We keep hearing the same thing from small cleanrooms and university labs: they want a benchtop spin coater for photoresist that fits in the fume hood they already have. It takes 150 mm wafers (27 g) and 125 mm square masks (100 g). Most coats run at 500 to 4,000 rpm, and a wafer should reach 4,000 within half a second. Thin films on wafers go up to 10,000 rpm; masks never go over 3,000. Operators drip resist from pipettes up to 14 mm thick while the wafer spins, and clean up with acetone and isopropanol. A day's waste is about 200 ml and has to be caught.

The free space is 450 mm wide and 500 mm deep, not counting hoses, under a shelf 600 mm above the bench, and the lid has to open there. One person carries the machine, so keep it under 10 kg. The lid should stay up by itself, and the controls must be readable both standing and sitting. Nobody may get at a turning wafer: the lid stays shut and the wafer stays held until everything has stopped, even if power or gas fails. People will tug at a locked lid, so allow for 100 N.

The hood gives us 100 to 240 V from IEC C13 outlets, nitrogen at 4.1 to 4.8 bar on 6.35 mm tube, vacuum at 0.7 bar below atmosphere or better on 9.5 mm tube, and an exhaust line for 9.5 mm hose. Plan on 400 machines a year. We want to sell at about $5,500, so parts and labour should stay near $2,000. How you make it and who supplies it is up to you.

**Design reasoning**

**Holding a wafer at 10,000 rpm**

The chuck must be much smaller than the wafer, or resist creeps under the edge and into the vacuum. A 34.65 mm O-ring in its face encloses 943 mm², so 0.7 bar holds the wafer with 66 N. With an assumed friction of 0.3, that resists 20 N sideways.

A wafer 1 mm off centre at 10,000 rpm pulls 0.027 kg × 0.001 m × (1,047 rad/s)² = 30 N. It must therefore be centred within about 0.6 mm for the fastest films. At 4,000 rpm the pull is under 5 N per millimetre, and a mask at 3,000 rpm makes 10 N.

Reaching 4,000 rpm in half a second means 838 rad/s². Rotor and wafer together have an estimated 0.00021 kg m², which takes 0.18 N m. The drive is sized for a peak of 0.35 N m.

**Where to split the drum**

With a deep bowl and a flat lid, the wafer would lie at the bottom of a well, with 38 mm between its edge and the wall. That is tight for a gloved hand with tweezers. I split the drum 40 mm below the wafer instead. The rim is at 214 mm and the wafer at 254 mm, so with the lid up the wafer stands free. With the lid down, an 87 mm high lid ring is the splash wall. It is 216 mm wide inside at wafer height, and a mask measures 177 mm across its corners.

Liquid now runs down the lid and would creep between the two rims. A gutter inside the lid leads it over a lip that hangs 1 mm below the rim, inside the bowl. It drips into a trough and leaves through a 38.1 mm bore to a screw-on jar behind the drum. The exhaust barb sits on the same elbow.

A loose lid would need somewhere to lie, and the machine leaves only 69 mm of the 450 mm width. The lid is therefore hinged at the rear.

**What the drum is made of**

Acetone rules out acrylic, polycarbonate and ABS wherever liquid lands. PTFE would resist everything, but the housing and its cover weigh about 3 kg in polypropylene and would weigh about 7 kg in PTFE. That takes the machine past 10 kg, and the stock costs far more. Polypropylene serves both the mass and the $2,000.

At 400 a year I don't want moulds for a 254 mm drum and lid. The housing is turned from a billet, then indexed on its side for the ports. Its 12.7 mm wall holds threads, recesses and seals without added bosses. Only the window needs a clear fluoropolymer, 3 mm ETFE. A bush in its middle, 76 mm high and with a 16 mm bore, takes the pipette.

**Drive and vacuum on one axis**

A belt would leave the spindle's lower end free for vacuum, but it adds pulleys, a second set of bearings and a side pull. I put a 57 mm brushed servo part set directly on our own hollow shaft, rated for 12,000 rpm. A 6003 bearing carries the top and a 6000 the bottom, preloaded by a wave washer. Brushes keep the motor and its drive cheap. The price is sparks, so the motor lives in a closed cavity swept with nitrogen.

Vacuum enters at the shaft's lower end. A rubber lip would run dry there at 4 m/s (π × 6.3 mm × 200 turns/s). A PEEK bush floats in two O-rings instead, with 0.05 mm play on the shaft. Once the vacuum valve shuts, that same gap lets air in and frees the wafer.

At the top, two standing ribs run in grooves of the rotating seal with 0.5 mm clearance. Purge gas at 1.4 l/min leaves through the outer gap of 100 mm² at about 0.23 m/s, against vapour coming in.

**A lid that stays up and stays shut**

Lid ring and window weigh about 1.35 kg, centred 133 mm from the hinge: 1.8 N m, or 1.9 with the handle. Two one-way friction cartridges resist closing with 1.5 N m each, so the lid stays where it is left.

The latch is a rocker at the front. A lock on the latch itself would sit among the drips, so only a 4.8 mm rod passes through the wall, past an O-ring, and follows the latch's tail. Inside the dry cavity a solenoid raises a 6 mm bolt behind the rod. The rod can then move 0.5 mm, which moves the hook 0.3 mm of the 4.5 mm that would free the lid.

A lock that needs current would open in a power cut while the spindle still coasts. This solenoid is bistable and changes only on a pulse. The vacuum valve follows the same rule: a latching pilot feeds its piston, and a check valve keeps the piston lifted if the gas fails.

**Controls beside the drum**

On the front, the keypad would lie under the latch and the drips. On the right it brings the width to 381 mm. The case turns on a hollow bolt from upright to 46°, braked by an O-ring, and its cable runs through the bolt. One unbroken polyester film covers all 18 keys and the display.

**Making and buying**

Polypropylene blocks, plugs and seals are milled or turned. The steel deck that carries the motor is laser-cut, then bored. Chassis and supply cover are aluminium sheet. Bought parts include the motor set, encoder, bearings, 48 V 300 W supply, solenoids, sensors, hinge cartridges, fittings, jar, O-rings and screws.

**Order of assembly**

1. Weld the drain pipe into the housing; fit inserts, gland, breaker, lid switch and lock.
2. Build and balance the rotor, close the motor, add encoder, vacuum coupling and deck.
3. Lower the motor in from above, then fit the stationary seal, shaft adapter, rotating seal and chuck.
4. Fit manifold, valve and controller.
5. Fit hinge, lid and latch.
6. Lay the drum on its side, plug in the base, and close it on its gasket.
7. Push on the drain elbow with its jar.

**Check against the brief**

The model below still lacks five changes that this list and the weak spots ask for: a vacuum that holds when its supply stops, a bar on the motor until the cavity is flushed, a hold-down, the centring gauge, and a bush tall enough for the fragment adapter. All five must be made before release.

- Width 450 mm: met, 381.
- Depth 500 mm: met, 430, or about 435 with the latch pressed.
- Shelf at 600 mm: met; the handle reaches 522 with the lid on its stop at 72°.
- Under 10 kg: met, 8.8 dry with the mains cord. The vacuum reservoir and what the hold-down adds to the machine must stay within the other 1.2.
- 4,000 rpm in half a second: to be tested; 0.18 N m needed, 0.35 available.
- 10,000 rpm: to be tested. The drive reaches 12,000, but nothing on the chuck centres the wafer, and 0.6 mm by hand is demanding. A centring gauge, still to be designed, therefore comes in the box, and whether wafers lie within 0.6 mm with it is part of the test.
- Masks at 3,000 rpm: to be tested; the vacuum allows 2 mm off centre.
- Pipettes of 14 mm: met, 16 mm mouth.
- 200 ml of waste: met, about 228 ml below the jar's neck.
- Resist, acetone, isopropanol: to be tested. The bowl is polypropylene and the window ETFE. The bought computer port on the controller's back is nylon, since acetone would dissolve ABS.
- Lid stays up: met, 3 N m against 1.9.
- Controls for standing and sitting: the range is met, upright to 46°; the O-ring's hold on the tilt is to be tested.
- Nobody at a turning wafer: missed with the fragment adapter on the chuck, and otherwise to be tested at the pipette's opening. A thin finger passes its 16 mm, and ISO 13857 asks 120 mm from there to the wafer. A bush only 6 mm high would leave 52 mm. This one is 70 mm taller, so its mouth, at 377, lies 122 mm above the wafer at 255. The fragment adapter lifts a piece by 10 mm, to 265, which leaves only 112 mm, so the bush must become another 10 mm taller. Short pipettes drip from higher up for it, and long ones then have 213 mm between the mouth and the shelf. Whether its snap fit in the window withstands a knock at that height is to be tested.
- Shut and held until standstill, also without power or gas: missed when the vacuum supply stops too, and otherwise to be tested. Only the locked lid then stands between the wafer and the operator, and whether its ring and window stop the 42 J of a wafer at 10,000 rpm is to be tested. A check valve and reservoir at the inlet must hold it until standstill, and falling vacuum must itself stop the drive; their size and that limit have to be worked out with the leak at the PEEK bush.
- 100 N on the locked lid: missed. An upward tug lifts the machine before it reaches 100 N, so the feet need the hold-down named below. The lid's own strength is to be tested: the grip sees about 3 MPa in bending and the 3 mm latch pin 7 MPa in shear.
- Hood supplies: to be tested at the lowest gas pressure. Set to 4.1 bar, the pressure switch would have no margin there and might stop a run, so it is set to 3.5, which leaves 0.6 bar. The valve's piston then still gets 380 mm² × 0.35 N/mm² = 133 N, against 156 N at 4.1 bar, and the valve has to be tested there. The power supply takes 90 to 264 V, and the ports fit the given tubes and hose. The mains cord is ordered with 2 m outside the drum, to reach the outlet; only 0.2 m of that is drawn.
- $2,000: not costed. Stock polypropylene without moulds and the brushed motor set serve it, but the parts must be quoted for 400 a year, and machining and assembly timed, before release.

Weak spots I accept, except three that still need their cure:

- A power cut during a run leaves the lid locked until power returns or the latch pin is driven out.
- The purged motor is not explosion-proof. The board must bar it until nitrogen has flushed the cavity; flow and waiting time have to be worked out, and the brushes' wear in dry nitrogen tested.
- The closed cavity sheds heat only through its walls. I estimate 13 K of warming at 4,000 rpm and 28 K in endless running at 12,000, both still to be measured.
- With the lid on its stop, about 12 N at the handle lifts a foot, by estimate. The feet need a quick-release hold-down to the hood's floor; the 100 N tug, too, exceeds the machine's 84 N without its cord. The hold-down's load, and whether a hood's floor may be drilled or glued to, have to be worked out with the buyers.
- The vacuum line has no liquid trap. The reservoir to be added at its inlet must therefore catch liquid too, and be easy to empty; even with it the bowl is wiped, never flooded.

design.py (build123d, millimetres) builds the pieces and their assembly, and ends with product, the parts list, where each made piece names the folder of its shop programs. Its other words: bodies: what moves as one, the first standing still; joins: how the copies of a body hold; joints: a tree, each at 0 in the pose drawn; after: joints that move first; holds_by: the pair that keeps a setting, or hand, or load; flexible: thin and springy; stops: copies that meet at the end of a range; followers: pushed along until they touch; springs: their two ends; cables: drawn only; order: each copy with the way it comes from, and how far; show: about six seconds of the product at work; along: threaded on before the wire is fixed; beside: lies by the product; prop: only held or worked on; yearly: how many are made in a year; spec: the ratings, loads, sizes and flows of such a product; lead: screwed in along its way; drives: what moves each axis; tools: tool points with their payload; harnesses: wires and cables with their ends, holds and runs, cut to length. Part 1 of 5:

FILE: design.py
from math import asin, atan2, degrees, hypot, radians, sin, sqrt, tan

from build123d import *


# Housing: bowl above, dry drive cavity below. Heights are from the bench, angles from +x.
BODY_R, WALL, EDGE = 127, 12.7, 0.5
FEET, FOOT_D, FOOT_H, FOOT_CIRCLE_R, FOOT_WEB = 6, 28, 12, 97, 5
FOOT_SET_BACK = 10  # toward the open lid and the drain, with one foot rearmost
RIM_Z, BOWL_R = 214, 112.7
TROUGH_Z, TROUGH_FILLET = 153, 19
DOME_Z, DOME_R, DOME_SHOULDER_Z = 192, 71, 178
CAVITY_R, CEILING_Z, MOTOR_BORE_R = BODY_R - WALL, 143, 38
WIRE_GROOVE_R, WIRE_GROOVE_H = 120, 10
COVER_R, COVER_RECESS_R, COVER_T, COVER_SCREW_R = 124.5, 124.8, 6, 118.5
GASKET_CORD, GASKET_W, GASKET_H = 2.5, 3.2, 1.7  # the cover's sponge cord and its groove
PANEL_R, PANEL_CUT, PANEL_UP = 116, (58, 24, 10.5), 18  # flats inside the wall, for the breaker's clips and the pivot's nut
SWITCH_ANGLE, SWITCH_R, SWITCH_D, SWITCH_L, MAGNET_L = -112, 118.5, 6, 25, 6
REED_D, SWITCH_DRILL, LEAD_HOLE_D = 5.8, 5.9, 5.3
PLUG_D, PLUG_H, PLUG_DIMPLE, PLUG_DIMPLE_ANGLE = 10, 3, 2.5, 120
PLUG_BARB_L, PLUG_NECK_L, PLUG_BARB = 1.4, 0.6, 0.3
PLUG_PRESS, PIN_GRIP = 0.09, 0.05  # interference in plastics: plugs, steel pins
PUSH_PLAY = 0.06  # of sockets that go on by hand, and that an O-ring grips
WELD_GAP, PIN_PLAY, SPRING_PLAY = 0.1, 0.1, 0.5

# Services in the rear wall
PORT_Z = 69.5
PURGE_ANGLE, PURGE_SEAT_R, PURGE_RECESS_D, PURGE_THREAD = 90, 123, 22.2, 14
GLAND_ANGLE, GLAND_Z, GLAND_SEAT_R, GLAND_THREAD, GLAND_AF, GLAND_L, CORD_D = 76.5, 56, 126, 20, 24, 30, 8
GLAND_NUT_AT, GLAND_BORE = 7, 11
GLAND_STUD, GLAND_NECK, GLAND_SEAL_AT, GLAND_SEAL = 14, 18, 14, (14, 13.5)
BREAKER_ANGLE, BREAKER_Z, BREAKER_SEAT_R = 57.5, 50.5, 122
BEZEL_W, BEZEL_H, BREAKER_W, BREAKER_H, BREAKER_L = 42, 22, 36, 17, 32
ROCKER_W, ROCKER_H, ROCKER_UP, ROCKER_THROW = 26, 14, 4.5, 20
BLANK_ANGLE, BLANK_Z, BLANK_FACE_R, BLANK_D, BLANK_T, BLANK_STEM_D = 119.5, 91.5, 125.3, 40, 3, 20
BLANK_GRIP, BLANK_BORE = 11.55, 16
GLAND_SEAT_D, BLANK_SEAT_D = GLAND_AF + 5, BLANK_D + 0.2
BEZEL_SEAT, BREAKER_CUT = (BEZEL_W + 1, BEZEL_H + 1, 3.5), (BREAKER_W + 0.2, BREAKER_H + 0.2, 2.1)

# Lid
LID_H, LID_BORE_R, LID_OPEN, LID_MAX = 87, 104.5, 56, 72
MOUTH_R, MOUTH_H, DRIP_H, DRIP_PLAY = 102.5, 2, 1, 0.6
GUTTER_R, GUTTER_TOP = 110, 16
GUTTER_FOOT = MOUTH_H + GUTTER_R - MOUTH_R
WINDOW_D, WINDOW_T, DISPENSE_D = 241.3, 3, 19
WINDOW_HOLES, WINDOW_SCREW_R, WINDOW_SEAT_R = 16, 116, WINDOW_D / 2 + 0.3
PORT_FLANGE_D, PORT_FLANGE_T, PORT_BORE = 44.5, 6, 16
PORT_TUBE_D, PORT_H = 24, 76  # its mouth is 122 above the wafer, out of a finger's reach, but only 112 above a fragment on its adapter
PORT_PLAY, PORT_BARB, PORT_NOSE = 0.1, 0.35, 3
LABEL_W, LABEL_H, LABEL_T, LABEL_Y = 57, 33, 0.2, 82

# Hinge
HINGE_Y, HINGE_Z = 133.35, 233
HINGE_W, HINGE_BACK, HINGE_FRONT, HINGE_UP, HINGE_DOWN, HINGE_CHAMFER = 177.8, 19.05, 17.35, 18, 52, 3
SLOT_W, SLOT_DOWN, ARCH_R = 127, 20, 27.5
KNUCKLE_GAP, KNUCKLE_R, KNUCKLE_UP = 0.5, 18.5, 46.5
KNUCKLE_W = SLOT_W - 2 * KNUCKLE_GAP
HINGE_GRIP, KNUCKLE_GRIP = 15, 13
CARTRIDGE_D, CARTRIDGE_L, JOURNAL_D, JOURNAL_L, CLIP_GRIP = 12, 22, 6, 20, 0.02  # friction cartridges
TRUNNION_D, TRUNNION_L, TRUNNION_DRILL = 11, 30, 10.7  # their shafts' knurled heads, which pass 1.5 N m to the lid at 3 MPa
HINGE_SPOTS = [(38, 200), (32, 187.5)]
KNUCKLE_SPOTS = [(25.4, 268), (25.4, 241.5)]
BAR_W, BAR_H, BAR_T, BAR_UP, BAR_SCREW_X, BAR_SCREW_Z = 120, 24, 7.6, 11, 31.75, 257.5

# Lid handle with its catch, from the lid's front lower edge
LATCH_W = 50.8
HANDLE_T, HANDLE_H, GRIP_OUT, GRIP_T = 11, 65.5, 28.5, 8
CATCH_OUT, CATCH_H = 16.5, 18
HANDLE_SCREW_X, HANDLE_SCREW_Z, HANDLE_PLUG_D, HANDLE_GRIP = 11, 249, 12, 3

# Latch, from its pin
LATCH_Y, LATCH_Z, LATCH_PIN_D, LATCH_PIN_L = -140.5, 200, 3, 50
LEVER_FRONT, LEVER_BACK, LEVER_UP, LEVER_DOWN, LEVER_HEEL, LEVER_TAIL_T, LEVER_EAR_R = 13, 3.5, 42, 56.5, 31, 4, 5
HOOK_IN, HOOK_UP = 1.5, RIM_Z + CATCH_H + 0.3 - LATCH_Z
LATCH_BASE_W, LATCH_BASE_FACE, LATCH_BASE_UP, LATCH_BASE_DOWN = 31.75, 1.5, 13.5, 58
LEVER_FORK = LATCH_BASE_W + 0.5
LATCH_SPRING_D, LATCH_SPRING_WIRE, LATCH_SPRING_L, LATCH_SPRING_DOWN, LATCH_SPRING_SEAT = 8, 0.8, 14, 20, 6.5
LATCH_SCREW_UP, LATCH_GRIP, LATCH_COUNTERBORE = (7, -42), 4, 7.5
LATCH_THROW = degrees(atan2(LEVER_BACK, LEVER_HEEL) + asin(LATCH_BASE_FACE / hypot(LEVER_BACK, LEVER_HEEL)))

# Lid lock: a rod follows the lever's tail through the wall, and a solenoid's bolt rises behind it
ROD_Z, ROD_D, ROD_BORE, ROD_L, ROD_HEAD_D, ROD_HEAD_H, ROD_CENTRE = 147, 4.8, 5, 40, 8, 1.5, 1.6
LOCK_SPRING_D, LOCK_SPRING_WIRE, LOCK_SPRING_L = 6.5, 0.6, 18
BOLT_D, BOLT_BORE, BOLT_OUT, BOLT_STROKE, BOLT_GAP, BOLT_GUIDE = 6, 6.2, 1, 6, 0.5, 12
LOCK_SIZE, LOCK_FLANGE_L, LOCK_FLANGE_T, LOCK_PITCH, PLUNGER_D, PLUNGER_L = (20, 16, 46), 36, 2, 28, 8, 20
ROD_Y = LATCH_Y - LEVER_FRONT + LEVER_TAIL_T + ROD_HEAD_H
ROD_TRAVEL = LATCH_Y + LATCH_BASE_FACE - ROD_Y
ROD_BORE_L = ROD_L + ROD_TRAVEL + 1

# Drain: 1-1/2 inch schedule 80 pipe
DRAIN_Z, DRAIN_D, DRAIN_BORE, DRAIN_FROM, DRAIN_L, DRAIN_RING_AT = 171, 48.3, 38.1, 117, 73.5, 61
ELBOW_Y, ELBOW_R, ELBOW_REACH, ELBOW_DROP, ELBOW_BORE, ELBOW_MOUTH = 222, 31, 54, 43, 36, 50
BARB_SEAT, BARB_SEAT_D, BARB_THREAD_L, BARB_HEX, BARB_L = 28, 28, 8, (22, 8, 7), 38  # hexagon: flats, height over the seat, thickness
CUP_LID_D, CUP_LID_H, CUP_LID_ROUND, CUP_SPIGOT_L = 104.8, 19, 6, 10
CUP_D, CUP_H, CUP_WALL, CUP_FOOT_R, CUP_PUNT, CUP_GATE_D = 84, 63, 1.5, 36, 1, 6
CUP_PITCH, CUP_THREAD_L, CUP_BEAD_DOWN = 5.08, 12, 3.05  # jar neck GPI 83-400: one turn, at 5 threads an inch
CUP_BEAD, CUP_GROOVE = (79.6, 82.6, 1.3), (80.2, 83.2, 1.3)  # of jar and lid: diameters at root and crest, crest's width
CUP_RELIEF, CUP_FLANK_PLAY = 5.5, 0.15

# Motor: a 2-1/4 inch brushed servo part set on the machine's own hollow shaft
MOTOR_D, FIELD_H, FIELD_BORE, ARMATURE_D, COMMUTATOR_D = 57.15, 60, 52.4, 34, 20
TOP_BELL_H, BOTTOM_BELL_H, BELL_SPIGOT, PILOT_D, PILOT_H = 16, 14, 3, 28, 7
DECK_R, DECK_T, DECK_DOWN, DECK_SCREW_R, MOTOR_SCREW_R, TIE_R = 52, 4, 6, 45, 23.5, 22.5
FEED_R, FEED_ANGLE, FEED_W = 33.3, 135, 4
DECK_Z, DECK_SEAT_R = DOME_Z - DECK_DOWN - DECK_T, DECK_R + 0.1
FIELD_Z = DECK_Z - TOP_BELL_H - FIELD_H
MOTOR_Z = FIELD_Z - BOTTOM_BELL_H
TOP_BEARING, BOTTOM_BEARING = (17, 22.8, 35, 10), (10, 15.1, 26, 8)  # 6003 and 6000: bore, inner ring, outside, width
TOP_BEARING_Z, BOTTOM_BEARING_Z = DECK_Z - 14, MOTOR_Z + 5
WAVE_WASHER, WAVES = (19.6, 25.6, 0.3), 3  # bore, outside, strip
PRELOAD_FREE, PRELOAD_H = 3, 1.7  # its heights: 47 N/mm give 60 N, and 45 to 78 N over the lengths' tolerances
SHAFT_Z, SHAFT_L, SHAFT_BORE, TAIL_D, TAIL_L, ARMATURE_SEAT_D, COLLAR_D, COLLAR_H = 67, 169, 3.5, 6.3, 15, 12, 20, 3
BEARING_GRIP, TOP_SEAT_GRIP = 0.005, 0.01  # on the diameter: k5, M6. They take 9 um of the 11 to 25 that a C3 bearing has
BOTTOM_SEAT_PLAY, SHAFT_SLIP, SPIGOT_PLAY = 0.02, 0.03, 0.04  # G7, f6, f7
ARMATURE_Z, RELIEF, RELIEF_L, CENTRE_D = FIELD_Z + 4, 0.2, 2, 4.2
CIRCLIP_D, CIRCLIP_T, CIRCLIP_GROOVE = 37, 1.5, 1.6  # DIN 472 for a 35 bore
ENCODER_D, ENCODER_H, ENCODER_EAR_R, ENCODER_EAR_T = 30, 10, 18.5, 3
BRUSH_UP, GROMMET_ANGLE, GROMMET_D, GROMMET_H, ENCODER_SOCKET = 11, 235, 9, 3, (9, 4.5, 5)

# Vacuum coupling under the motor
LEG_L, LEG_GAP, LEG_SCREW_R, REGISTER_H = 11, 40, 24, 3
COUPLING_Z = MOTOR_Z - LEG_L
COUPLING_D, COUPLING_H, COUPLING_AF, COUPLING_FLANGE_D, COUPLING_FLANGE_T, COUPLING_PORT = 34, 28, 30, 63, 4, 19
BUSH_D, BUSH_BORE, BUSH_L, BUSH_RINGS, BUSH_FLOAT = 9.5, 6.35, 13, (3.5, 9.3), 0.2
BUSH_RING_H = 2.3  # squeezed only 12%, so that the bush follows the shaft
PLENUM_D, PLENUM_L, CROSS_BORE, COUPLING_FLAT_L = 7, 23, 5, 20
COUPLING_ANGLES, EARTH_ACCESS_D = (0, 240), 8  # ports of hose and sensor; the hole that passes the earth screw, its washer and the driver

# Seals, chuck and wafer
HUB_R, HUB_H, HUB_EDGE_H, HUB_SHOULDER = 57.15, 14, 6, (52, 10.5)
HUB_SCREW_R, HUB_SCREW_SEAT, HUB_COUNTERBORE, HEAD_ROOM = 19, 8.5, 7.5, (8, 4.5)
HUB_SOCKET_R, HUB_SPIGOT_GAP, HUB_LEAD_IN, HUB_RING_DOWN, HUB_RING_H = 53.2, 0.15, 1.5, 2.7, 2.2
HUB_BORE, HUB_PILOT_H, FEED_H = TOP_BEARING[0] + 2, PILOT_H - DECK_T + 0.2, 5.2
RIB_RADII, RIB_T, RIB_H, SEAL_GAP = (23.8, 28.2), 1.6, 4, 0.5
SLINGER_D, SLINGER_Z, SLINGER_H = 63.5, DOME_Z + HUB_H + SEAL_GAP, 36.3
FINGER_BEVEL = 4  # lets the fingertips under the chuck's flange
ADAPTER_Z, ADAPTER_H, ADAPTER_D, ADAPTER_FLANGE_D, ADAPTER_FLANGE_H = 207, 36, 31.75, 38.1, 15
SET_SCREW_Z, FLAT_R, FLAT_L, SHAFT_RING_Z, SLINGER_RING_Z, SOCKET_RING_Z = 213, 8, 8, 225, 218.5, 232
DRIVE_PIN_D, DRIVE_PIN_L, DRIVE_PIN_R, DRIVE_PIN_DRILL, DRIVE_PIN_MOUTH = 3, 14, 11.5, 2.8, 4.5
CHUCK_Z, CHUCK_D, CHUCK_H, CHUCK_FLANGE_T, CHUCK_SKIRT = ADAPTER_Z + ADAPTER_H, 44.5, 11, 4, 16.5
CHUCK_GROOVES, CHANNEL_W, CHANNEL_H, CHANNEL_ANGLES = (6, 12), 2, 0.5, (45, 135)
WAFER_Z, WAFER_D, WAFER_T, WAFER_FLAT, WAFER_FLAT_ANGLE = CHUCK_Z + CHUCK_H, 150, 0.675, 57.5, 125  # SEMI M1

# Adapter for wafer fragments: it pushes over the chuck, and lies on the bench
FRAGMENT_D, FRAGMENT_H, FRAGMENT_BODY_H, PEDESTAL_D, PEDESTAL_FOOT_D, FRAGMENT_XY = 50.8, 14, 11, 12.7, 23, (-95, 130)
FRAGMENT_SOCKET, FRAGMENT_LAND, FRAGMENT_FLARE, FRAGMENT_BORE = 4, 1.5, 0.7, 2

# Air-operated vacuum valve: base, body and cap in a row. Its axis lies low, and the pilot gas passes over it.
VALVE_ANGLE, VALVE_Z, VALVE_SEAT_R = 33, 66, 126
VALVE_W, VALVE_H, VALVE_BASE_L, VALVE_L, CAP_L, CAP_FLANGE = 31.75, 38.1, 12.5, 28.5, 25.5, 14
VALVE_HOLES, NOTCH_R, NOTCH_W = (24, 24), 4, 20
INLET_AT, INLET_L, INLET_THREAD_L, VACUUM_TUBE = 16, 19, 13, 9.52
TUBE_SOCKET, SLEEVE_SOCKET = (9.6, 10), (11.6, 4)  # diameter and depth
HAND_NUT_AT, HAND_NUT_R, HAND_NUT_L, HAND_NUT_COLLAR, HOLLOW_R, HOLLOW_DEEP = 9, 13, 20, 2.5, 20, 1.2
CYLINDER_D, CYLINDER_MOUTH, VALVE_SPIGOT, STEM_BORE, SEAT_AT, SEAT_BORE, VALVE_STROKE = 25.5, 26.1, 4, 12.8, 8.5, 7.8, 2.5
SEAT_CONE_D, SEAT_CONE_UP, INLET_BORE, PILOT_BORE = 12, 1.3, 7, 2
PISTON_L, PISTON_T, PISTON_PLAY, STEM_RING_AT, SPIGOT_RING_AT, VENT_AT = 29.5, 5, 0.2, 16.2, 1.2, 18
POPPET_D, POPPET_NECK, POPPET_NOSE, WAIST_D, WAIST = 11.2, (6.2, 1.8), (7.4, 2), 7, (2.5, 13)
VALVE_FLAT = (VALVE_W + 12, VALVE_H + 0.4, 3)
PILOT_Y, PASSAGE_Y, FITTING_HOLES = 16, 17.5, (16, 10)
JET_SLANT, JET_L, CAP_PASSAGE_L = 45, 7, 10
VALVE_SPRING_D, VALVE_SPRING_WIRE, VALVE_SPRING_L, VALVE_SPRING_SEAT = 13, 1.6, 15, 2

# Gas manifold under the cavity's ceiling
MANIFOLD_XY, MANIFOLD_L, MANIFOLD_W, MANIFOLD_H = (10, 55), 84, 26, 24
MANIFOLD_SCREW_X, MANIFOLD_SCREW_Y = 36, -7
GALLERY_Y, GALLERY_D, BRANCH_D, JET_D, SUPPLY_DOWN, PILOT_DOWN = 2, 5, 3, 1.6, 13, 5.5
RESTRICTOR_X, GAS_INLET_X, PRESSURE_SWITCH_X, CHECK_VALVE_X, SOLENOID_X = -29, -10, 13.5, 27, 32  # along the gallery
SOLENOID_W, SOLENOID_L, SOLENOID_PITCH = 15, 42, 9.7
SEAL_ORIFICE, CAVITY_ORIFICE = 0.2, 0.1  # 1.4 and 0.4 l/min
SOLENOID_PORTS_AT, PORT_RING_SEAT, PRESSURE_SWITCH, VACUUM_SENSOR = 8, (5, 1.2), (20, 30), (16, 34)
PILOT_BRANCH_L = MANIFOLD_L / 2 - SOLENOID_X + 2

# Chassis with supply, drive board and fan
CHASSIS_Z, CHASSIS_R, CHASSIS_T, STANDOFF_L, STANDOFF_D, CLINCH_D = FOOT_H + COVER_T, 113.5, 2, 8, 4.2, 5.4
PCB_T, BOARD_HOLE = 1.6, 3.2
SUPPLY_AT, SUPPLY_SIZE, SUPPLY_HOLES = (-59, 0), (50.8, 101.6), (44.45, 95.25)  # 2 x 4 inch open frame
SUPPLY_HEADER_Y, SUPPLY_HEADER_Z = 45, 11.6
HOOD_W, HOOD_L, HOOD_H, HOOD_T, HOOD_BEND = 60, 118, 39, 1, 1  # the supply's cover, inside: over 4 mm of air to all that is live
HOOD_FOOT_W, HOOD_FOOT_L, HOOD_NOTCH, HOOD_GAP, HOOD_STUD_Y, HOOD_SLOT_L = 40, 14, 4, 0.5, 67.5, 5
VENT_W, VENT_L, VENT_PITCH, TOP_VENTS, SIDE_VENTS = 2, 20, 5, 12, 20
BUSHING_HOLE, BUSHING_BORE, BUSHING_LIP = 20, 5, 2  # the hole passes a plug, and the split grommet then closes on its lead
DRIVE_AT, DRIVE_SIZE, DRIVE_HOLES = (24, -32), (100, 80), (92, 72)
RESISTOR_AT, RESISTOR_SIZE, RESISTOR_HOLES, RESISTOR_FOOT, RESISTOR_LUG = (66, 30), (27, 14, 14), (18.3, 19.8), 2, 11  # 25 W, aluminium-housed
POST_L, POST_STUD = 40, (4, 8)  # posts hang the tie mounts from the ceiling; each has its angle, its radius and its mount's turn
POSTS = {"gas": (20, 60, 180), "link": (-30, 60, 90), "lid": (SWITCH_ANGLE, 60, 90), "motor": (-65, 72, -90),
         "sensor": (-132, 62, 0), "encoder": (198, 62, 90), "motor earth": (166, 66, 90)}
MOUNT_L, MOUNT_W, MOUNT_T, MOUNT_H, MOUNT_BRIDGE = 19, 9.5, 3, 5, 9.5
EARTH_AT, EARTH_TIE_AT, LUG_T = (-18, 88), (-52, 78.5), 0.8
FAN_AT, FAN_W, FAN_T, FAN_HOLES, FAN_BORE, FAN_HUB, FAN_BLADES = (0, 40), 50, 10, (40, 40), 48, 24, 7
FAN_SPACER_D, FAN_SPACER_L = 6, 8
GUARD_RINGS, GUARD_WIRE = (8, 15, 22), 1.6
MAINS_PLUG_AT, MAINS_PLUG_SIZE = (-62, 238), (30, 22, 62)  # IEC 60320 C14

# Controller, from the middle of its face
CASE_W, CASE_H, CASE_T, CASE_CORNER, CASE_EDGE_R, CASE_GAP = 120.65, 165.1, 44.45, 3, 1.5, 6.35
TILT, TILT_MAX = 34, 46
PIVOT_Z, PIVOT_DOWN, PIVOT_DEEP, BOSS_D = 79.5, 36, 28, 44.45
BOSS_PLAY, PIVOT_D, PIVOT_THREAD, PIVOT_BORE, PIVOT_AF, PIVOT_HEAD, WASHER_T = 0.25, 19, 16, 11, 22, 5, 1
PIVOT_PLAY, PIVOT_NECK_D, PIVOT_NECK_L, BOSS_BORE, WASHER_D, WASHER_BORE = 0.08, 13.8, 3, 16.2, 25, 19.3
TILT_PIN_R, TILT_PIN_ANGLE, TILT_PIN_D, TILT_PIN_L, TILT_PIN_OUT = 18, 90 - TILT_MAX / 2, 5, 20, 7.5
POCKET_W, POCKET_H, POCKET_R, FRONT_WALL = 96, 152, 5.5, 11
BACK_W, BACK_H, BACK_T, BACK_HOLES = 114, 158.4, 3, (104.4, 140)
JACK_AT, JACK_W, JACK_H = (-16, 55), 15, 16
KEYPAD_W, KEYPAD_H, KEYPAD_R, SHIM_T, KEY_PCB_T = 108, 153, 2, 1, 0.8
OVERLAY_T = 0.28  # the thinnest stock film that the former takes
KEYPAD_T = OVERLAY_T + SHIM_T + KEY_PCB_T
SCREEN_Y, VIEW_SIZE, PANE_SIZE = 38, (72, 40), (82, 50)
LCD_SIZE, LCD_HOLES, LCD_BEZEL = (93, 70), (88, 65), (78.5, 51, 8.5)  # 128 x 64 graphic module
LCD_HEADER_AT, LCD_HEADER, JACK_L = (24, -28), (17.9, 4.5, 6), 16
KEY, KEY_R, KEY_RISE, KEY_INSET, VACUUM_KEY_D, LAMP_D, LAMP_OFFSET = 12.4, 1.6, 0.8, 0.16, 14.4, 2.4, 3.4
VACUUM_KEY = (0, 1)
SQUARE_KEYS = [
    *[(-38.2, 0.5 - 13.1 * k) for k in range(4)],  # modes
    (23, 2), (38.2, 2),  # functions
    (0, -21.5), *[(15.2 * k, -38.4) for k in (-1, 0, 1)],  # arrows
    (38.2, -21), (38.2, -34.4),  # tabs
    *[(19.1 * k, -62.2) for k in range(-2, 3)],  # run control
]
KEYS, STOP_KEY = [VACUUM_KEY, *SQUARE_KEYS], SQUARE_KEYS[-4]
KEYPAD_SEAT, BACK_SEAT = (KEYPAD_W + 0.6, KEYPAD_H + 0.6, KEYPAD_R + 0.3), (BACK_W + 0.4, BACK_H + 0.4, CASE_CORNER + 0.2)
LCD_CUT, JACK_CUT = (LCD_BEZEL[0] + 2, LCD_BEZEL[1] + 2, 3.2), (JACK_W + 0.2, JACK_H + 0.2, 1.6)
TAIL_SLOT_AT, TAIL_SLOT = (5, -8), (36, 9, 3.2)
CPU_AT, CPU_SIZE, CPU_HOLES, CPU_SPACER_L = (8, -45), (72, 56), (64, 48), 8

# Nets of the controller's cables, from pin 1 on
LINK_LINES, PORT_LINES = ["+5V", "GND", "COMMAND", "REPLY", "STOP"], ["TXD", "RXD", "GND"]
LCD_LINES = ["GND", "+5V", "CONTRAST", "LCD_SELECT", "LCD_DATA", "LCD_CLOCK", "LCD_RESET", "BACKLIGHT"]
KEY_LINES = [*(f"{name}{k + 1}" for name, count in (("COL", 5), ("ROW", 4), ("LAMP", 4)) for k in range(count)), "STOP", "GND"]

# AS568 O-rings: bore and cord. They are drawn round, and most of them unstretched
RING = {"003": (1.42, 1.52), "008": (4.47, 1.78), "010": (6.07, 1.78), "011": (7.65, 1.78), "012": (9.25, 1.78), "014": (12.42, 1.78),
        "017": (17.17, 1.78), "020": (21.95, 1.78), "024": (28.3, 1.78), "028": (34.65, 1.78), "029": (37.82, 1.78),
        "031": (44.17, 1.78), "110": (9.19, 2.62), "117": (20.29, 2.62), "155": (101.27, 2.62), "173": (215.57, 2.62)}
GROOVE = {1.78: (2.4, 1.4), 2.62: (3.5, 2.1)}  # cord: groove's width, and the squeezed height
SLIDING_H = 1.55  # the rings of the piston, and of what is pulled off by hand, are squeezed only 13%, so that they slide
CHUCK_SOCKET_D, ELBOW_SOCKET_D = ADAPTER_D + PUSH_PLAY, DRAIN_D + 2 * PUSH_PLAY

# Threads and screw heads
G18, NPT38, NPT_CORE = 9.73, 16.7, 15.1  # G1/8; 3/8-18 NPT at its small end, and its 19/32 inch tap drill
UN58 = 15.88  # 5/8-20 UN, for the compression nut of a 3/8 inch tube
PITCH = {2.5: 0.45, 3: 0.5, 4: 0.7, 5: 0.8, 6: 1, G18: 0.907, NPT38: 1.411, PURGE_THREAD: 1, PIVOT_THREAD: 1.5,
         GLAND_THREAD: 1.5, UN58: 1.27}
CLEARANCE = {2.5: 2.9, 3: 3.4, 4: 4.5, 5: 5.5, 6: 6.6}
CAP_HEAD = {3: (5.5, 2.5), 4: (7, 3), 5: (8.5, 4)}  # diameter, key
PAN_HEAD = {2.5: (5, 2.1), 3: (5.6, 2.4), 4: (8, 3.1), 5: (9.5, 3.7), 6: (12, 4.6)}  # diameter, height
NUT = {3: (5.5, 2.4), 4: (7, 3.2), PIVOT_THREAD: (24, 8)}  # flats, height
LOCK_WASHER, LOCK_T = {3: (3.2, 7), 4: (4.3, 9)}, 0.5  # bore, outside; pressed flat
SUNK_HEAD = {3: (6.3, None), 4: (8.96, 2.5)}  # diameter, and key if it has no cross recess
LARGE_FITTING, SMALL_FITTING = (G18, 6, 13, 17, 6.35), (5, 4, 8, 15, 4)  # push-in: thread, its length, flats, height, tube
SPACER_STUD, HUB_WASHER = (3, 6), (3.2, 7, 0.5)
INSERT_D, INSERT_L = {4: 5, 5: 6}, 8  # brass, pressed in hot

# Screws: diameter and length
HINGE_SCREW, BAR_SCREW, HANDLE_SCREW, LATCH_SCREW = (5, 25), (6, 20), (4, 16), (4, 12)
WINDOW_SCREW = BACK_SCREW = (3, 12)
COVER_SCREW, FOOT_SCREW, BOARD_SCREW, LCD_SCREW, EARTH_STUD = (4, 16), (4, 16), (3, 6), (2.5, 8), (4, 12)
DECK_SCREW, MOTOR_SCREW, HUB_SCREW, TIE_SCREW, SET_SCREW = (4, 12), (4, 12), (3, 12), (4, 80), (4, 10)
ENCODER_SCREW, COUPLING_SCREW, DISC_SCREW, MOUNT_SCREW, RESISTOR_STUD, FAN_STUD = (3, 8), (3, 25), (3, 3), (4, 10), (3, 10), (3, 25)
VALVE_SCREW, MANIFOLD_SCREW, SOLENOID_SCREW, GALLERY_PLUG, CHECK_VALVE = (4, 65), (4, 35), (3, 20), (6, 6), (4, 8)
LOCK_SCREW, HOOD_STUD, MOUNT_STUD = (3, 8), (3, 10), (4, 10)

UP, DOWN = (Align.CENTER, Align.CENTER, Align.MIN), (Align.CENTER, Align.CENTER, Align.MAX)
FLIP = Rot(180, 0, 0)
TO_REAR, TO_FRONT, TO_RIGHT, TO_LEFT = Rot(-90, 0, 0), Rot(90, 0, 0), Rot(0, 90, 0), Rot(0, -90, 0)


def lift(z):
    return Pos(0, 0, z)


def on_wall(angle, z, r):
    """A place on the drum: z points outward, y up."""
    return Rot(0, 0, angle) * Pos(r, 0, z) * Plane.YZ.location


def on_circle(r, count, z=0, start=0):
    return [Rot(0, 0, start + 360 * k / count) * Pos(r, 0, z) for k in range(count)]


def on_corners(pitch, z=0):
    return [Pos(i * pitch[0] / 2, j * pitch[1] / 2, z) for i in (-1, 1) for j in (-1, 1)]


def drum_y(x):
    return round(sqrt(BODY_R**2 - x**2), 1)


def within(frame, seats):
    """The seats as seen from a piece that stands at frame."""
    return [frame.inverse() * seat for seat in seats]


# Where the modules stand; the lid's pieces as they are when it is shut
LID_AT, HANDLE_AT, WINDOW_AT = lift(RIM_Z), Pos(0, -BODY_R, RIM_Z), lift(RIM_Z + LID_H - WINDOW_T)
FOOT_PLACES = [Pos(0, FOOT_SET_BACK) * place for place in on_circle(FOOT_CIRCLE_R, FEET, 0, 90)]
HINGE_AT, LATCH_AT = Pos(0, HINGE_Y, HINGE_Z), Pos(0, LATCH_Y, LATCH_Z)
BAR_AT = HINGE_AT * Pos(0, HINGE_BACK, BAR_UP + BAR_H / 2) * TO_REAR
OPENED = HINGE_AT * Rot(-LID_OPEN, 0, 0) * HINGE_AT.inverse()
LATCH_SPRING_AT = LATCH_AT * Pos(0, LATCH_SPRING_SEAT, -LATCH_SPRING_DOWN) * TO_FRONT
ROD_AT, ROD_MOUTH = (Pos(0, y, ROD_Z) * TO_FRONT for y in (ROD_Y, -BODY_R))
ROD_GLAND = (ROD_D + 2 * SLIDING_H, GROOVE[RING["008"][1]][0])
LOCK_SPRING_AT, LOCK_AT = ROD_AT * FLIP, Pos(0, ROD_Y + ROD_L + BOLT_GAP + BOLT_D / 2, CEILING_Z)
DRAIN_AT, ELBOW_AT = on_wall(90, DRAIN_Z, DRAIN_FROM), Pos(0, ELBOW_Y, DRAIN_Z)
BARB_AT = ELBOW_AT * Rot(-45, 0, 0) * lift(BARB_SEAT)
CUP_LID_AT = ELBOW_AT * lift(-ELBOW_DROP - CUP_LID_H)
SWITCH_AT = Rot(0, 0, SWITCH_ANGLE) * Pos(SWITCH_R, 0, RIM_Z)
PURGE_AT, GLAND_AT = on_wall(PURGE_ANGLE, PORT_Z, PURGE_SEAT_R), on_wall(GLAND_ANGLE, GLAND_Z, GLAND_SEAT_R)
BREAKER_AT, BLANK_AT = on_wall(BREAKER_ANGLE, BREAKER_Z, BREAKER_SEAT_R), on_wall(BLANK_ANGLE, BLANK_Z, BLANK_FACE_R)
VALVE_BASE_AT, VALVE_MIDDLE = on_wall(VALVE_ANGLE, VALVE_Z, VALVE_SEAT_R), Pos(0, (VALVE_H - VALVE_W) / 2)
VALVE_AT = VALVE_BASE_AT * lift(VALVE_BASE_L)
CAP_AT, PISTON_AT = VALVE_AT * lift(VALVE_L), VALVE_AT * lift(SEAT_AT)
VALVE_SPRING_AT = PISTON_AT * lift(PISTON_L - VALVE_SPRING_SEAT)
VALVE_INLET = VALVE_AT * Pos(VALVE_W / 2, 0, INLET_AT) * TO_RIGHT
VALVE_OUTLET, VALVE_PILOT = VALVE_BASE_AT * FLIP, VALVE_BASE_AT * Pos(0, PILOT_Y) * FLIP
BASE_PASSAGE, CAP_PASSAGE = VALVE_AT * Pos(0, PASSAGE_Y), CAP_AT * Pos(0, PASSAGE_Y) * FLIP
CAP_JET = CAP_AT * Pos(0, CYLINDER_D / 2, VALVE_SPIGOT) * Rot(180 - JET_SLANT, 0, 0)
CAP_VENT = CAP_AT * Pos(0, -VALVE_W / 2, VENT_AT) * TO_FRONT
SPINDLE = Rot(0, 0, VALVE_ANGLE)
DECK_AT, HUB_AT, TOP_BELL_AT = SPINDLE * lift(DECK_Z), SPINDLE * lift(DOME_Z), SPINDLE * lift(DECK_Z - TOP_BELL_H)
FIELD_AT, MOTOR_AT, COUPLING_AT = SPINDLE * lift(FIELD_Z), SPINDLE * lift(MOTOR_Z), SPINDLE * lift(COUPLING_Z)
FEED_AT = DECK_AT * Rot(0, 0, FEED_ANGLE) * Pos(FEED_R, 0) * Rot(0, 0, 90) * FLIP
COUPLING_PORTS = [COUPLING_AT * Rot(0, 0, angle) * Pos(COUPLING_AF / 2, 0, -COUPLING_PORT) * TO_RIGHT for angle in COUPLING_ANGLES]
MANIFOLD_AT = Pos(*MANIFOLD_XY, CEILING_Z)
MANIFOLD_INLET, RESTRICTOR_AT, PRESSURE_SWITCH_AT = (
    MANIFOLD_AT * Pos(x, GALLERY_Y, -MANIFOLD_H) * FLIP for x in (GAS_INLET_X, RESTRICTOR_X, PRESSURE_SWITCH_X))
GALLERY_MOUTH = MANIFOLD_AT * Pos(-MANIFOLD_L / 2, GALLERY_Y, -SUPPLY_DOWN) * TO_LEFT
GALLERY_END, CHECK_VALVE_AT = (MANIFOLD_AT * Pos(x, GALLERY_Y, -SUPPLY_DOWN) * TO_RIGHT for x in (MANIFOLD_L / 2, CHECK_VALVE_X))
MANIFOLD_PILOT = MANIFOLD_AT * Pos(MANIFOLD_L / 2, GALLERY_Y, -PILOT_DOWN) * TO_RIGHT
SOLENOID_AT = MANIFOLD_AT * Pos(SOLENOID_X, MANIFOLD_W / 2, -(SUPPLY_DOWN + PILOT_DOWN) / 2) * TO_REAR
SOLENOID_PORTS = [SOLENOID_AT * seat for seat in on_circle((SUPPLY_DOWN - PILOT_DOWN) / 2, 2, 0, 90)]
SUPPLY_PLACE, DRIVE_PLACE = (Pos(*at, CHASSIS_Z + STANDOFF_L) for at in (SUPPLY_AT, DRIVE_AT))
RESISTOR_PLACE, HOOD_PLACE, EARTH_TIE_PLACE = (Pos(*at, CHASSIS_Z + CHASSIS_T) for at in (RESISTOR_AT, SUPPLY_AT, EARTH_TIE_AT))
FAN_PLACE = Pos(*FAN_AT, CHASSIS_Z + CHASSIS_T + FAN_SPACER_L)
BUSHING_PLACES = [HOOD_PLACE * Pos(0, s * SUPPLY_HEADER_Y, HOOD_H + HOOD_T) for s in (1, -1)]
EARTH_LUGS = [Pos(*EARTH_AT, CHASSIS_Z + CHASSIS_T + k * (LUG_T + LOCK_T + NUT[EARTH_STUD[0]][1])) for k in range(2)]  # a nut on each
POST_SEATS = [Rot(0, 0, angle) * Pos(r, 0, CEILING_Z) * Rot(0, 0, turn) * FLIP for angle, r, turn in POSTS.values()]
MOUNT_PLACES = {**{lead: seat * lift(POST_L) for lead, seat in zip(POSTS, POST_SEATS)}, "mains earth": EARTH_TIE_PLACE * Rot(0, 0, 90)}
GROMMET_AT = FIELD_AT * on_wall(GROMMET_ANGLE, BRUSH_UP, MOTOR_D / 2 + GROMMET_H)
ENCODER_MOUTH = MOTOR_AT * on_wall(180, ENCODER_SOCKET[1] / 2 - ENCODER_H, ENCODER_D / 2 + ENCODER_SOCKET[2] - 1)
MAINS_PLUG_PLACE = Pos(*MAINS_PLUG_AT, MAINS_PLUG_SIZE[1] / 2) * on_wall(180, 0, 0)
BOSS_AT = on_wall(0, PIVOT_Z, BODY_R + CASE_GAP - BOSS_PLAY)
PIVOT_NUT_AT = on_wall(0, PIVOT_Z, PANEL_R) * FLIP
PANEL_TOPS = [Rot(0, 0, angle - 90) * Pos(0, PANEL_R - PANEL_CUT[1] / 2, z + PANEL_UP) for angle, z in ((0, PIVOT_Z), (BREAKER_ANGLE, BREAKER_Z))]
SHOULDER_L = BOSS_PLAY + (CASE_W - POCKET_W) / 2 + WASHER_T
PIVOT_THREAD_L = BODY_R + CASE_GAP - BOSS_PLAY - PANEL_R + NUT[PIVOT_THREAD][1] + PITCH[PIVOT_THREAD]
CASE_AT = lift(PIVOT_Z) * Rot(90 - TILT, 0, 0) * Pos(BODY_R + CASE_GAP + CASE_W / 2, PIVOT_DOWN, PIVOT_DEEP)
BACK_AT = CASE_AT * lift(-CASE_T)
JACK_PLACE = BACK_AT * Pos(*JACK_AT) * FLIP
LCD_AT = CASE_AT * Pos(0, SCREEN_Y, -FRONT_WALL)
LCD_MOUTH = LCD_AT * Pos(*LCD_HEADER_AT, -PCB_T - LCD_HEADER[2]) * FLIP
CPU_PLACE = CASE_AT * Pos(*CPU_AT, -FRONT_WALL - CPU_SPACER_L) * Rot(0, 180, 0)

# Seats of screws, pins and plugs: z points out of the hole
HINGE_SEATS = [Pos(s * x, drum_y(x) + HINGE_GRIP, z) * TO_REAR for x, z in HINGE_SPOTS for s in (-1, 1)]
KNUCKLE_SEATS = [Pos(s * x, drum_y(x) + KNUCKLE_GRIP, z) * TO_REAR for x, z in KNUCKLE_SPOTS for s in (-1, 1)]
HINGE_PLUGS, KNUCKLE_PLUGS = ([Pos(s * x, HINGE_Y + HINGE_BACK, z) * TO_REAR for x, z in spots for s in (-1, 1)]
                              for spots in (HINGE_SPOTS, KNUCKLE_SPOTS))
HINGE_ENDS = [HINGE_AT * way * lift(HINGE_W / 2) for way in (TO_LEFT, TO_RIGHT)]
KNUCKLE_ENDS = [HINGE_AT * way * lift(KNUCKLE_W / 2) for way in (TO_LEFT, TO_RIGHT)]
BAR_SEATS = [Pos(s * BAR_SCREW_X, HINGE_Y + HINGE_BACK + BAR_T, BAR_SCREW_Z) * TO_REAR for s in (-1, 1)]
HANDLE_SEATS = [Pos(s * HANDLE_SCREW_X, -BODY_R - HANDLE_GRIP, HANDLE_SCREW_Z) * TO_FRONT for s in (-1, 1)]
LATCH_SEATS = [Pos(0, -BODY_R - LATCH_GRIP, LATCH_Z + up) * TO_FRONT for up in LATCH_SCREW_UP]
LOCK_SEATS = [LOCK_AT * seat * FLIP for seat in on_circle(LOCK_PITCH / 2, 2, -LOCK_FLANGE_T)]
WINDOW_SEATS = on_circle(WINDOW_SCREW_R, WINDOW_HOLES, RIM_Z + LID_H, 180 / WINDOW_HOLES)
COVER_SEATS = [seat * FLIP for seat in on_circle(COVER_SCREW_R, 6, FOOT_H, 15)]
FOOT_SEATS = [place * lift(FOOT_H - FOOT_WEB) * FLIP for place in FOOT_PLACES]
TILT_PIN_SEATS = [BOSS_AT * seat for seat in on_circle(TILT_PIN_R, 2, 0, TILT_PIN_ANGLE)]
DECK_SEATS = [DECK_AT * seat for seat in on_circle(DECK_SCREW_R, 4, DECK_T)]
DECK_INSERTS = [seat * lift(-DECK_T) for seat in DECK_SEATS]
MOTOR_SEATS = [DECK_AT * seat for seat in on_circle(MOTOR_SCREW_R, 4, DECK_T, 45)]
HUB_SEATS = [DECK_AT * seat for seat in on_circle(HUB_SCREW_R, 4, DECK_T + HUB_SCREW_SEAT)]
TIE_SEATS = [MOTOR_AT * seat * FLIP for seat in on_circle(TIE_R, 2)]
ENCODER_SEATS = [MOTOR_AT * seat * FLIP for seat in on_circle(ENCODER_EAR_R, 2, -ENCODER_EAR_T, 45)]
DISC_SEAT = MOTOR_AT * Rot(0, 0, -45) * Pos(BOTTOM_BEARING[0] / 2 + DISC_SCREW[1], 0, -6.2) * TO_RIGHT
EARTH_SEAT = MOTOR_AT * Rot(0, 0, 150) * Pos(TIE_R, 0, -LUG_T) * FLIP
COUPLING_SEATS = [COUPLING_AT * seat * FLIP for seat in on_circle(LEG_SCREW_R, 2, -COUPLING_FLANGE_T, 90)]
SET_SEATS = [seat * TO_RIGHT for seat in on_circle(FLAT_R + SET_SCREW[1], 2, SET_SCREW_Z)]
DRIVE_PIN_SEATS = on_circle(DRIVE_PIN_R, 2, CHUCK_Z, 90)
VALVE_SEATS = [CAP_AT * seat for seat in on_corners(VALVE_HOLES, CAP_FLANGE)]
NOTCH_SEATS = [CAP_AT * seat for seat in on_corners([pitch + NOTCH_W - 2 * NOTCH_R for pitch in VALVE_HOLES], CAP_L)]
MANIFOLD_SEATS = [MANIFOLD_AT * Pos(s * MANIFOLD_SCREW_X, MANIFOLD_SCREW_Y, -MANIFOLD_H) * FLIP for s in (-1, 1)]
SOLENOID_SEATS = [SOLENOID_AT * seat for seat in on_circle(SOLENOID_PITCH / 2, 2, SOLENOID_W)]
CHASSIS_SEATS = [place * seat for place, pitch in ((SUPPLY_PLACE, SUPPLY_HOLES), (DRIVE_PLACE, DRIVE_HOLES))
                 for seat in on_corners(pitch, PCB_T)]
RESISTOR_SEATS = [RESISTOR_PLACE * seat for seat in on_corners(RESISTOR_HOLES, RESISTOR_FOOT)[::3]]
FAN_SEATS = [FAN_PLACE * seat for seat in on_corners(FAN_HOLES, -FAN_SPACER_L)]
HOOD_SEATS = [HOOD_PLACE * seat for seat in on_circle(HOOD_STUD_Y, 2, HOOD_T, 90)]
MOUNT_SEATS = [seat * lift(POST_L + MOUNT_T) for seat in POST_SEATS]
LCD_SEATS = [LCD_AT * seat * FLIP for seat in on_corners(LCD_HOLES, -PCB_T)]
CPU_SEATS = [CPU_PLACE * seat for seat in on_corners(CPU_HOLES, PCB_T)]
CPU_SPACERS = [CPU_PLACE * seat for seat in on_corners(CPU_HOLES, -CPU_SPACER_L)]
BACK_SEATS = [BACK_AT * seat * FLIP for seat in on_corners(BACK_HOLES)]


# Features that many pieces share

def outline(points, plane=Plane.XZ):
    """A closed sketch through corners (u, v), or (u, v, radius) where they are rounded."""
    with BuildSketch(plane) as sketch:
        Polygon(*[point[:2] for point in points], align=None)
        for u, v, radius in (point for point in points if len(point) == 3):
            fillet(sketch.vertices().sort_by_distance((u, v, 0))[0], radius)
    return sketch.sketch


def turned(points, mode=Mode.ADD):
    revolve(outline(points), Axis.Z, mode=mode)

def pad(seats, width, height, radius, amount, mode=Mode.ADD):
    """Rounded rectangles, extruded along each seat's z."""
    with BuildSketch(*[Plane(seat) for seat in seats]) as sketch:
        RectangleRounded(width, height, radius)
    extrude(sketch.sketch, amount, mode=mode)


def pocket(seats, width, height, radius, depth):
    pad(seats, width, height, radius, -depth, Mode.SUBTRACT)


def hexagon(flats, z, amount, mode=Mode.ADD):
    with BuildSketch(Plane.XY.offset(z)) as sketch:
        RegularPolygon(flats / 2, 6, major_radius=False)
    extrude(sketch.sketch, amount, mode=mode)


def holes(seats, d, depth):
    with Locations(*seats):
        Cylinder(d / 2, depth, align=DOWN, mode=Mode.SUBTRACT)


def tapped(seats, d, length):
    """Blind threads for screws of that length: the tap goes 1.5 pitches further, its drill 3."""
    holes(seats, d, length + 1.5 * PITCH[d])
    holes(seats, round((d - PITCH[d]) * 20) / 20, length + 3 * PITCH[d])


def counterbored(seats, d, length, head_d):
    holes(seats, CLEARANCE[d], length)
    holes([seat * FLIP for seat in seats], head_d, length)


def countersunk(seats, d, depth):
    with Locations(*seats):
        CounterSinkHole(CLEARANCE[d] / 2, SUNK_HEAD[d][0] / 2, depth, 90)


def relieved(r, shoulder, way):
    """Corners of the grinding relief where a seat of radius r meets its shoulder, from the seat on; way points along the seat."""
    return [(r, shoulder + way * RELIEF_L), (r - RELIEF, shoulder + way * (RELIEF_L - 4 * RELIEF)), (r - RELIEF, shoulder)]


def ring_cut(r0, r1, z0, z1, place=Location()):
    """An annular groove about the z of place."""
    section = outline([(r0, z0), (r1, z0), (r1, z1), (r0, z1)], Plane(place * Plane.XZ.location))
    revolve(section, Axis.Z.located(place), mode=Mode.SUBTRACT)


def squeezed(size):
    return GROOVE[RING[size][1]][1]


def face_groove(size, place):
    """The groove of an O-ring that seals against a face at place, which looks along -z."""
    inner, (width, height) = RING[size][0] / 2, GROOVE[RING[size][1]]
    ring_cut(inner, inner + width, -height, 0, place)


def radial_groove(size, mate_d, z, way, height=None):
    """The groove of an O-ring that seals on mate_d: outward from a shaft (1) or inward from a bore (-1)."""
    width = GROOVE[RING[size][1]][0]
    ring_cut(mate_d / 2 - way, mate_d / 2 + way * (height or squeezed(size)), z - width / 2, z + width / 2)


def saddle(frame):
    """Hollows a piece that stands at frame to sit on the drum."""
    with Locations(frame.inverse()):
        Cylinder(BODY_R, RIM_Z + LID_H, rotation=(0, 0, 180), align=UP, mode=Mode.SUBTRACT)


# Housing and base

def dome_socket():
    """Corners of the dome's bore from the top down: lead-in, the hub O-ring's land, the deck's seat."""
    return [(HUB_SOCKET_R + EDGE, DOME_Z), (HUB_SOCKET_R, DOME_Z - HUB_LEAD_IN), (HUB_SOCKET_R, DECK_Z + DECK_T - EDGE),
            (DECK_SEAT_R, DECK_Z + DECK_T - EDGE), (DECK_SEAT_R, DECK_Z), (MOTOR_BORE_R, DECK_Z)]


def make_housing():
    seat_z = FOOT_H + COVER_T
    with BuildPart() as housing:
        section = outline([
            (COVER_RECESS_R, FOOT_H), (BODY_R - EDGE, FOOT_H), (BODY_R, FOOT_H + EDGE), (BODY_R, RIM_Z - EDGE),
            (BODY_R - EDGE, RIM_Z), (BOWL_R + EDGE, RIM_Z), (BOWL_R, RIM_Z - EDGE),
            (BOWL_R, TROUGH_Z, TROUGH_FILLET), (DOME_R, TROUGH_Z, TROUGH_FILLET), (DOME_R, DOME_SHOULDER_Z, 12),
            (HUB_R, DOME_Z), *dome_socket(), (MOTOR_BORE_R, CEILING_Z),
            (WIRE_GROOVE_R, CEILING_Z), (WIRE_GROOVE_R, CEILING_Z - WIRE_GROOVE_H), (CAVITY_R, CEILING_Z - WIRE_GROOVE_H),
            (CAVITY_R, seat_z), (COVER_RECESS_R, seat_z)], Plane.XZ.rotated((0, 0, 180)))
        revolve(section, Axis.Z)
        ring_cut(COVER_RECESS_R - GASKET_W, COVER_RECESS_R, seat_z, seat_z + GASKET_H, Rot(0, 0, 180))
        # Drain, level with the trough's floor
        holes([DRAIN_AT * FLIP], DRAIN_D + WELD_GAP, WALL)
        holes([DRAIN_AT], DRAIN_BORE, DRAIN_FROM - (BOWL_R + DOME_R) / 2)
        # Purge inlet, cord gland, breaker and spare port
        holes([PURGE_AT * FLIP], PURGE_RECESS_D, WALL)
        holes([PURGE_AT], PURGE_THREAD, WALL)
        holes([GLAND_AT * FLIP], GLAND_SEAT_D, WALL)
        holes([GLAND_AT], GLAND_THREAD, WALL + 1)
        pocket([BREAKER_AT * FLIP], *BEZEL_SEAT, WALL)
        pocket([BREAKER_AT], *BREAKER_CUT, WALL)
        holes([BLANK_AT * lift(-BLANK_T) * FLIP], BLANK_SEAT_D, WALL)
        holes([BLANK_AT], BLANK_STEM_D, WALL)
        # Valve's flat, with room for its two fittings
        pocket([VALVE_BASE_AT * VALVE_MIDDLE * FLIP], *VALVE_FLAT, WALL)
        for place, d in zip((VALVE_OUTLET, VALVE_PILOT), FITTING_HOLES):
            holes([place * FLIP], d, WALL + 1)
        holes(VALVE_SEATS, VALVE_SCREW[0], VALVE_SCREW[1] + WALL)
        # Lid lock: the rod's bore and its O-ring's gland, crossed by the bolt's
        holes([ROD_AT], ROD_BORE, ROD_BORE_L)
        holes([ROD_MOUTH], *ROD_GLAND)
        holes([LOCK_AT * FLIP], BOLT_BORE, BOLT_OUT + BOLT_STROKE + EDGE)
        tapped(LOCK_SEATS, *LOCK_SCREW)
        # Controller's pivot, lid switch, screws
        pocket(PANEL_TOPS, *PANEL_CUT, CEILING_Z)
        holes([BOSS_AT], PIVOT_THREAD, PIVOT_THREAD_L)
        holes(TILT_PIN_SEATS, TILT_PIN_D + PIN_PLAY, TILT_PIN_L - TILT_PIN_OUT)
        holes([SWITCH_AT], SWITCH_D, PLUG_H + 1)
        holes([SWITCH_AT], SWITCH_DRILL, PLUG_H + SWITCH_L)
        holes([SWITCH_AT], LEAD_HOLE_D, RIM_Z - CEILING_Z + 0.5)
        tapped(HINGE_SEATS, *HINGE_SCREW)
        tapped(LATCH_SEATS, *LATCH_SCREW)
        holes(DECK_INSERTS, INSERT_D[DECK_SCREW[0]], INSERT_L + 2)
        tapped(MANIFOLD_SEATS, *MANIFOLD_SCREW)
        tapped(POST_SEATS, *POST_STUD)
        tapped(COVER_SEATS, *COVER_SCREW)
    return housing.part


def make_bottom_cover():
    """Shuts the drive cavity on a gasket, so that no spill or vapour gets in from the bench."""
    with BuildPart() as cover:
        Cylinder(COVER_R, COVER_T, align=UP)
        countersunk(within(lift(FOOT_H), COVER_SEATS), 4, COVER_T)
        holes([place * FLIP for place in FOOT_PLACES], CLEARANCE[4], COVER_T)
    return cover.part


def make_chassis():
    with BuildPart() as chassis:
        with BuildSketch():
            Circle(CHASSIS_R)
            with Locations(*FOOT_PLACES):
                Circle(CLINCH_D / 2, mode=Mode.SUBTRACT)
            with Locations(*[(seat.position.X, seat.position.Y) for seat in CHASSIS_SEATS]):
                Circle(STANDOFF_D / 2, mode=Mode.SUBTRACT)
            with Locations(EARTH_AT, EARTH_TIE_AT):
                Circle(EARTH_STUD[0] / 2, mode=Mode.SUBTRACT)
            with Locations(*[(seat.position.X, seat.position.Y) for seat in RESISTOR_SEATS + FAN_SEATS + HOOD_SEATS]):
                Circle(RESISTOR_STUD[0] / 2, mode=Mode.SUBTRACT)
        extrude(amount=CHASSIS_T)
    return chassis.part
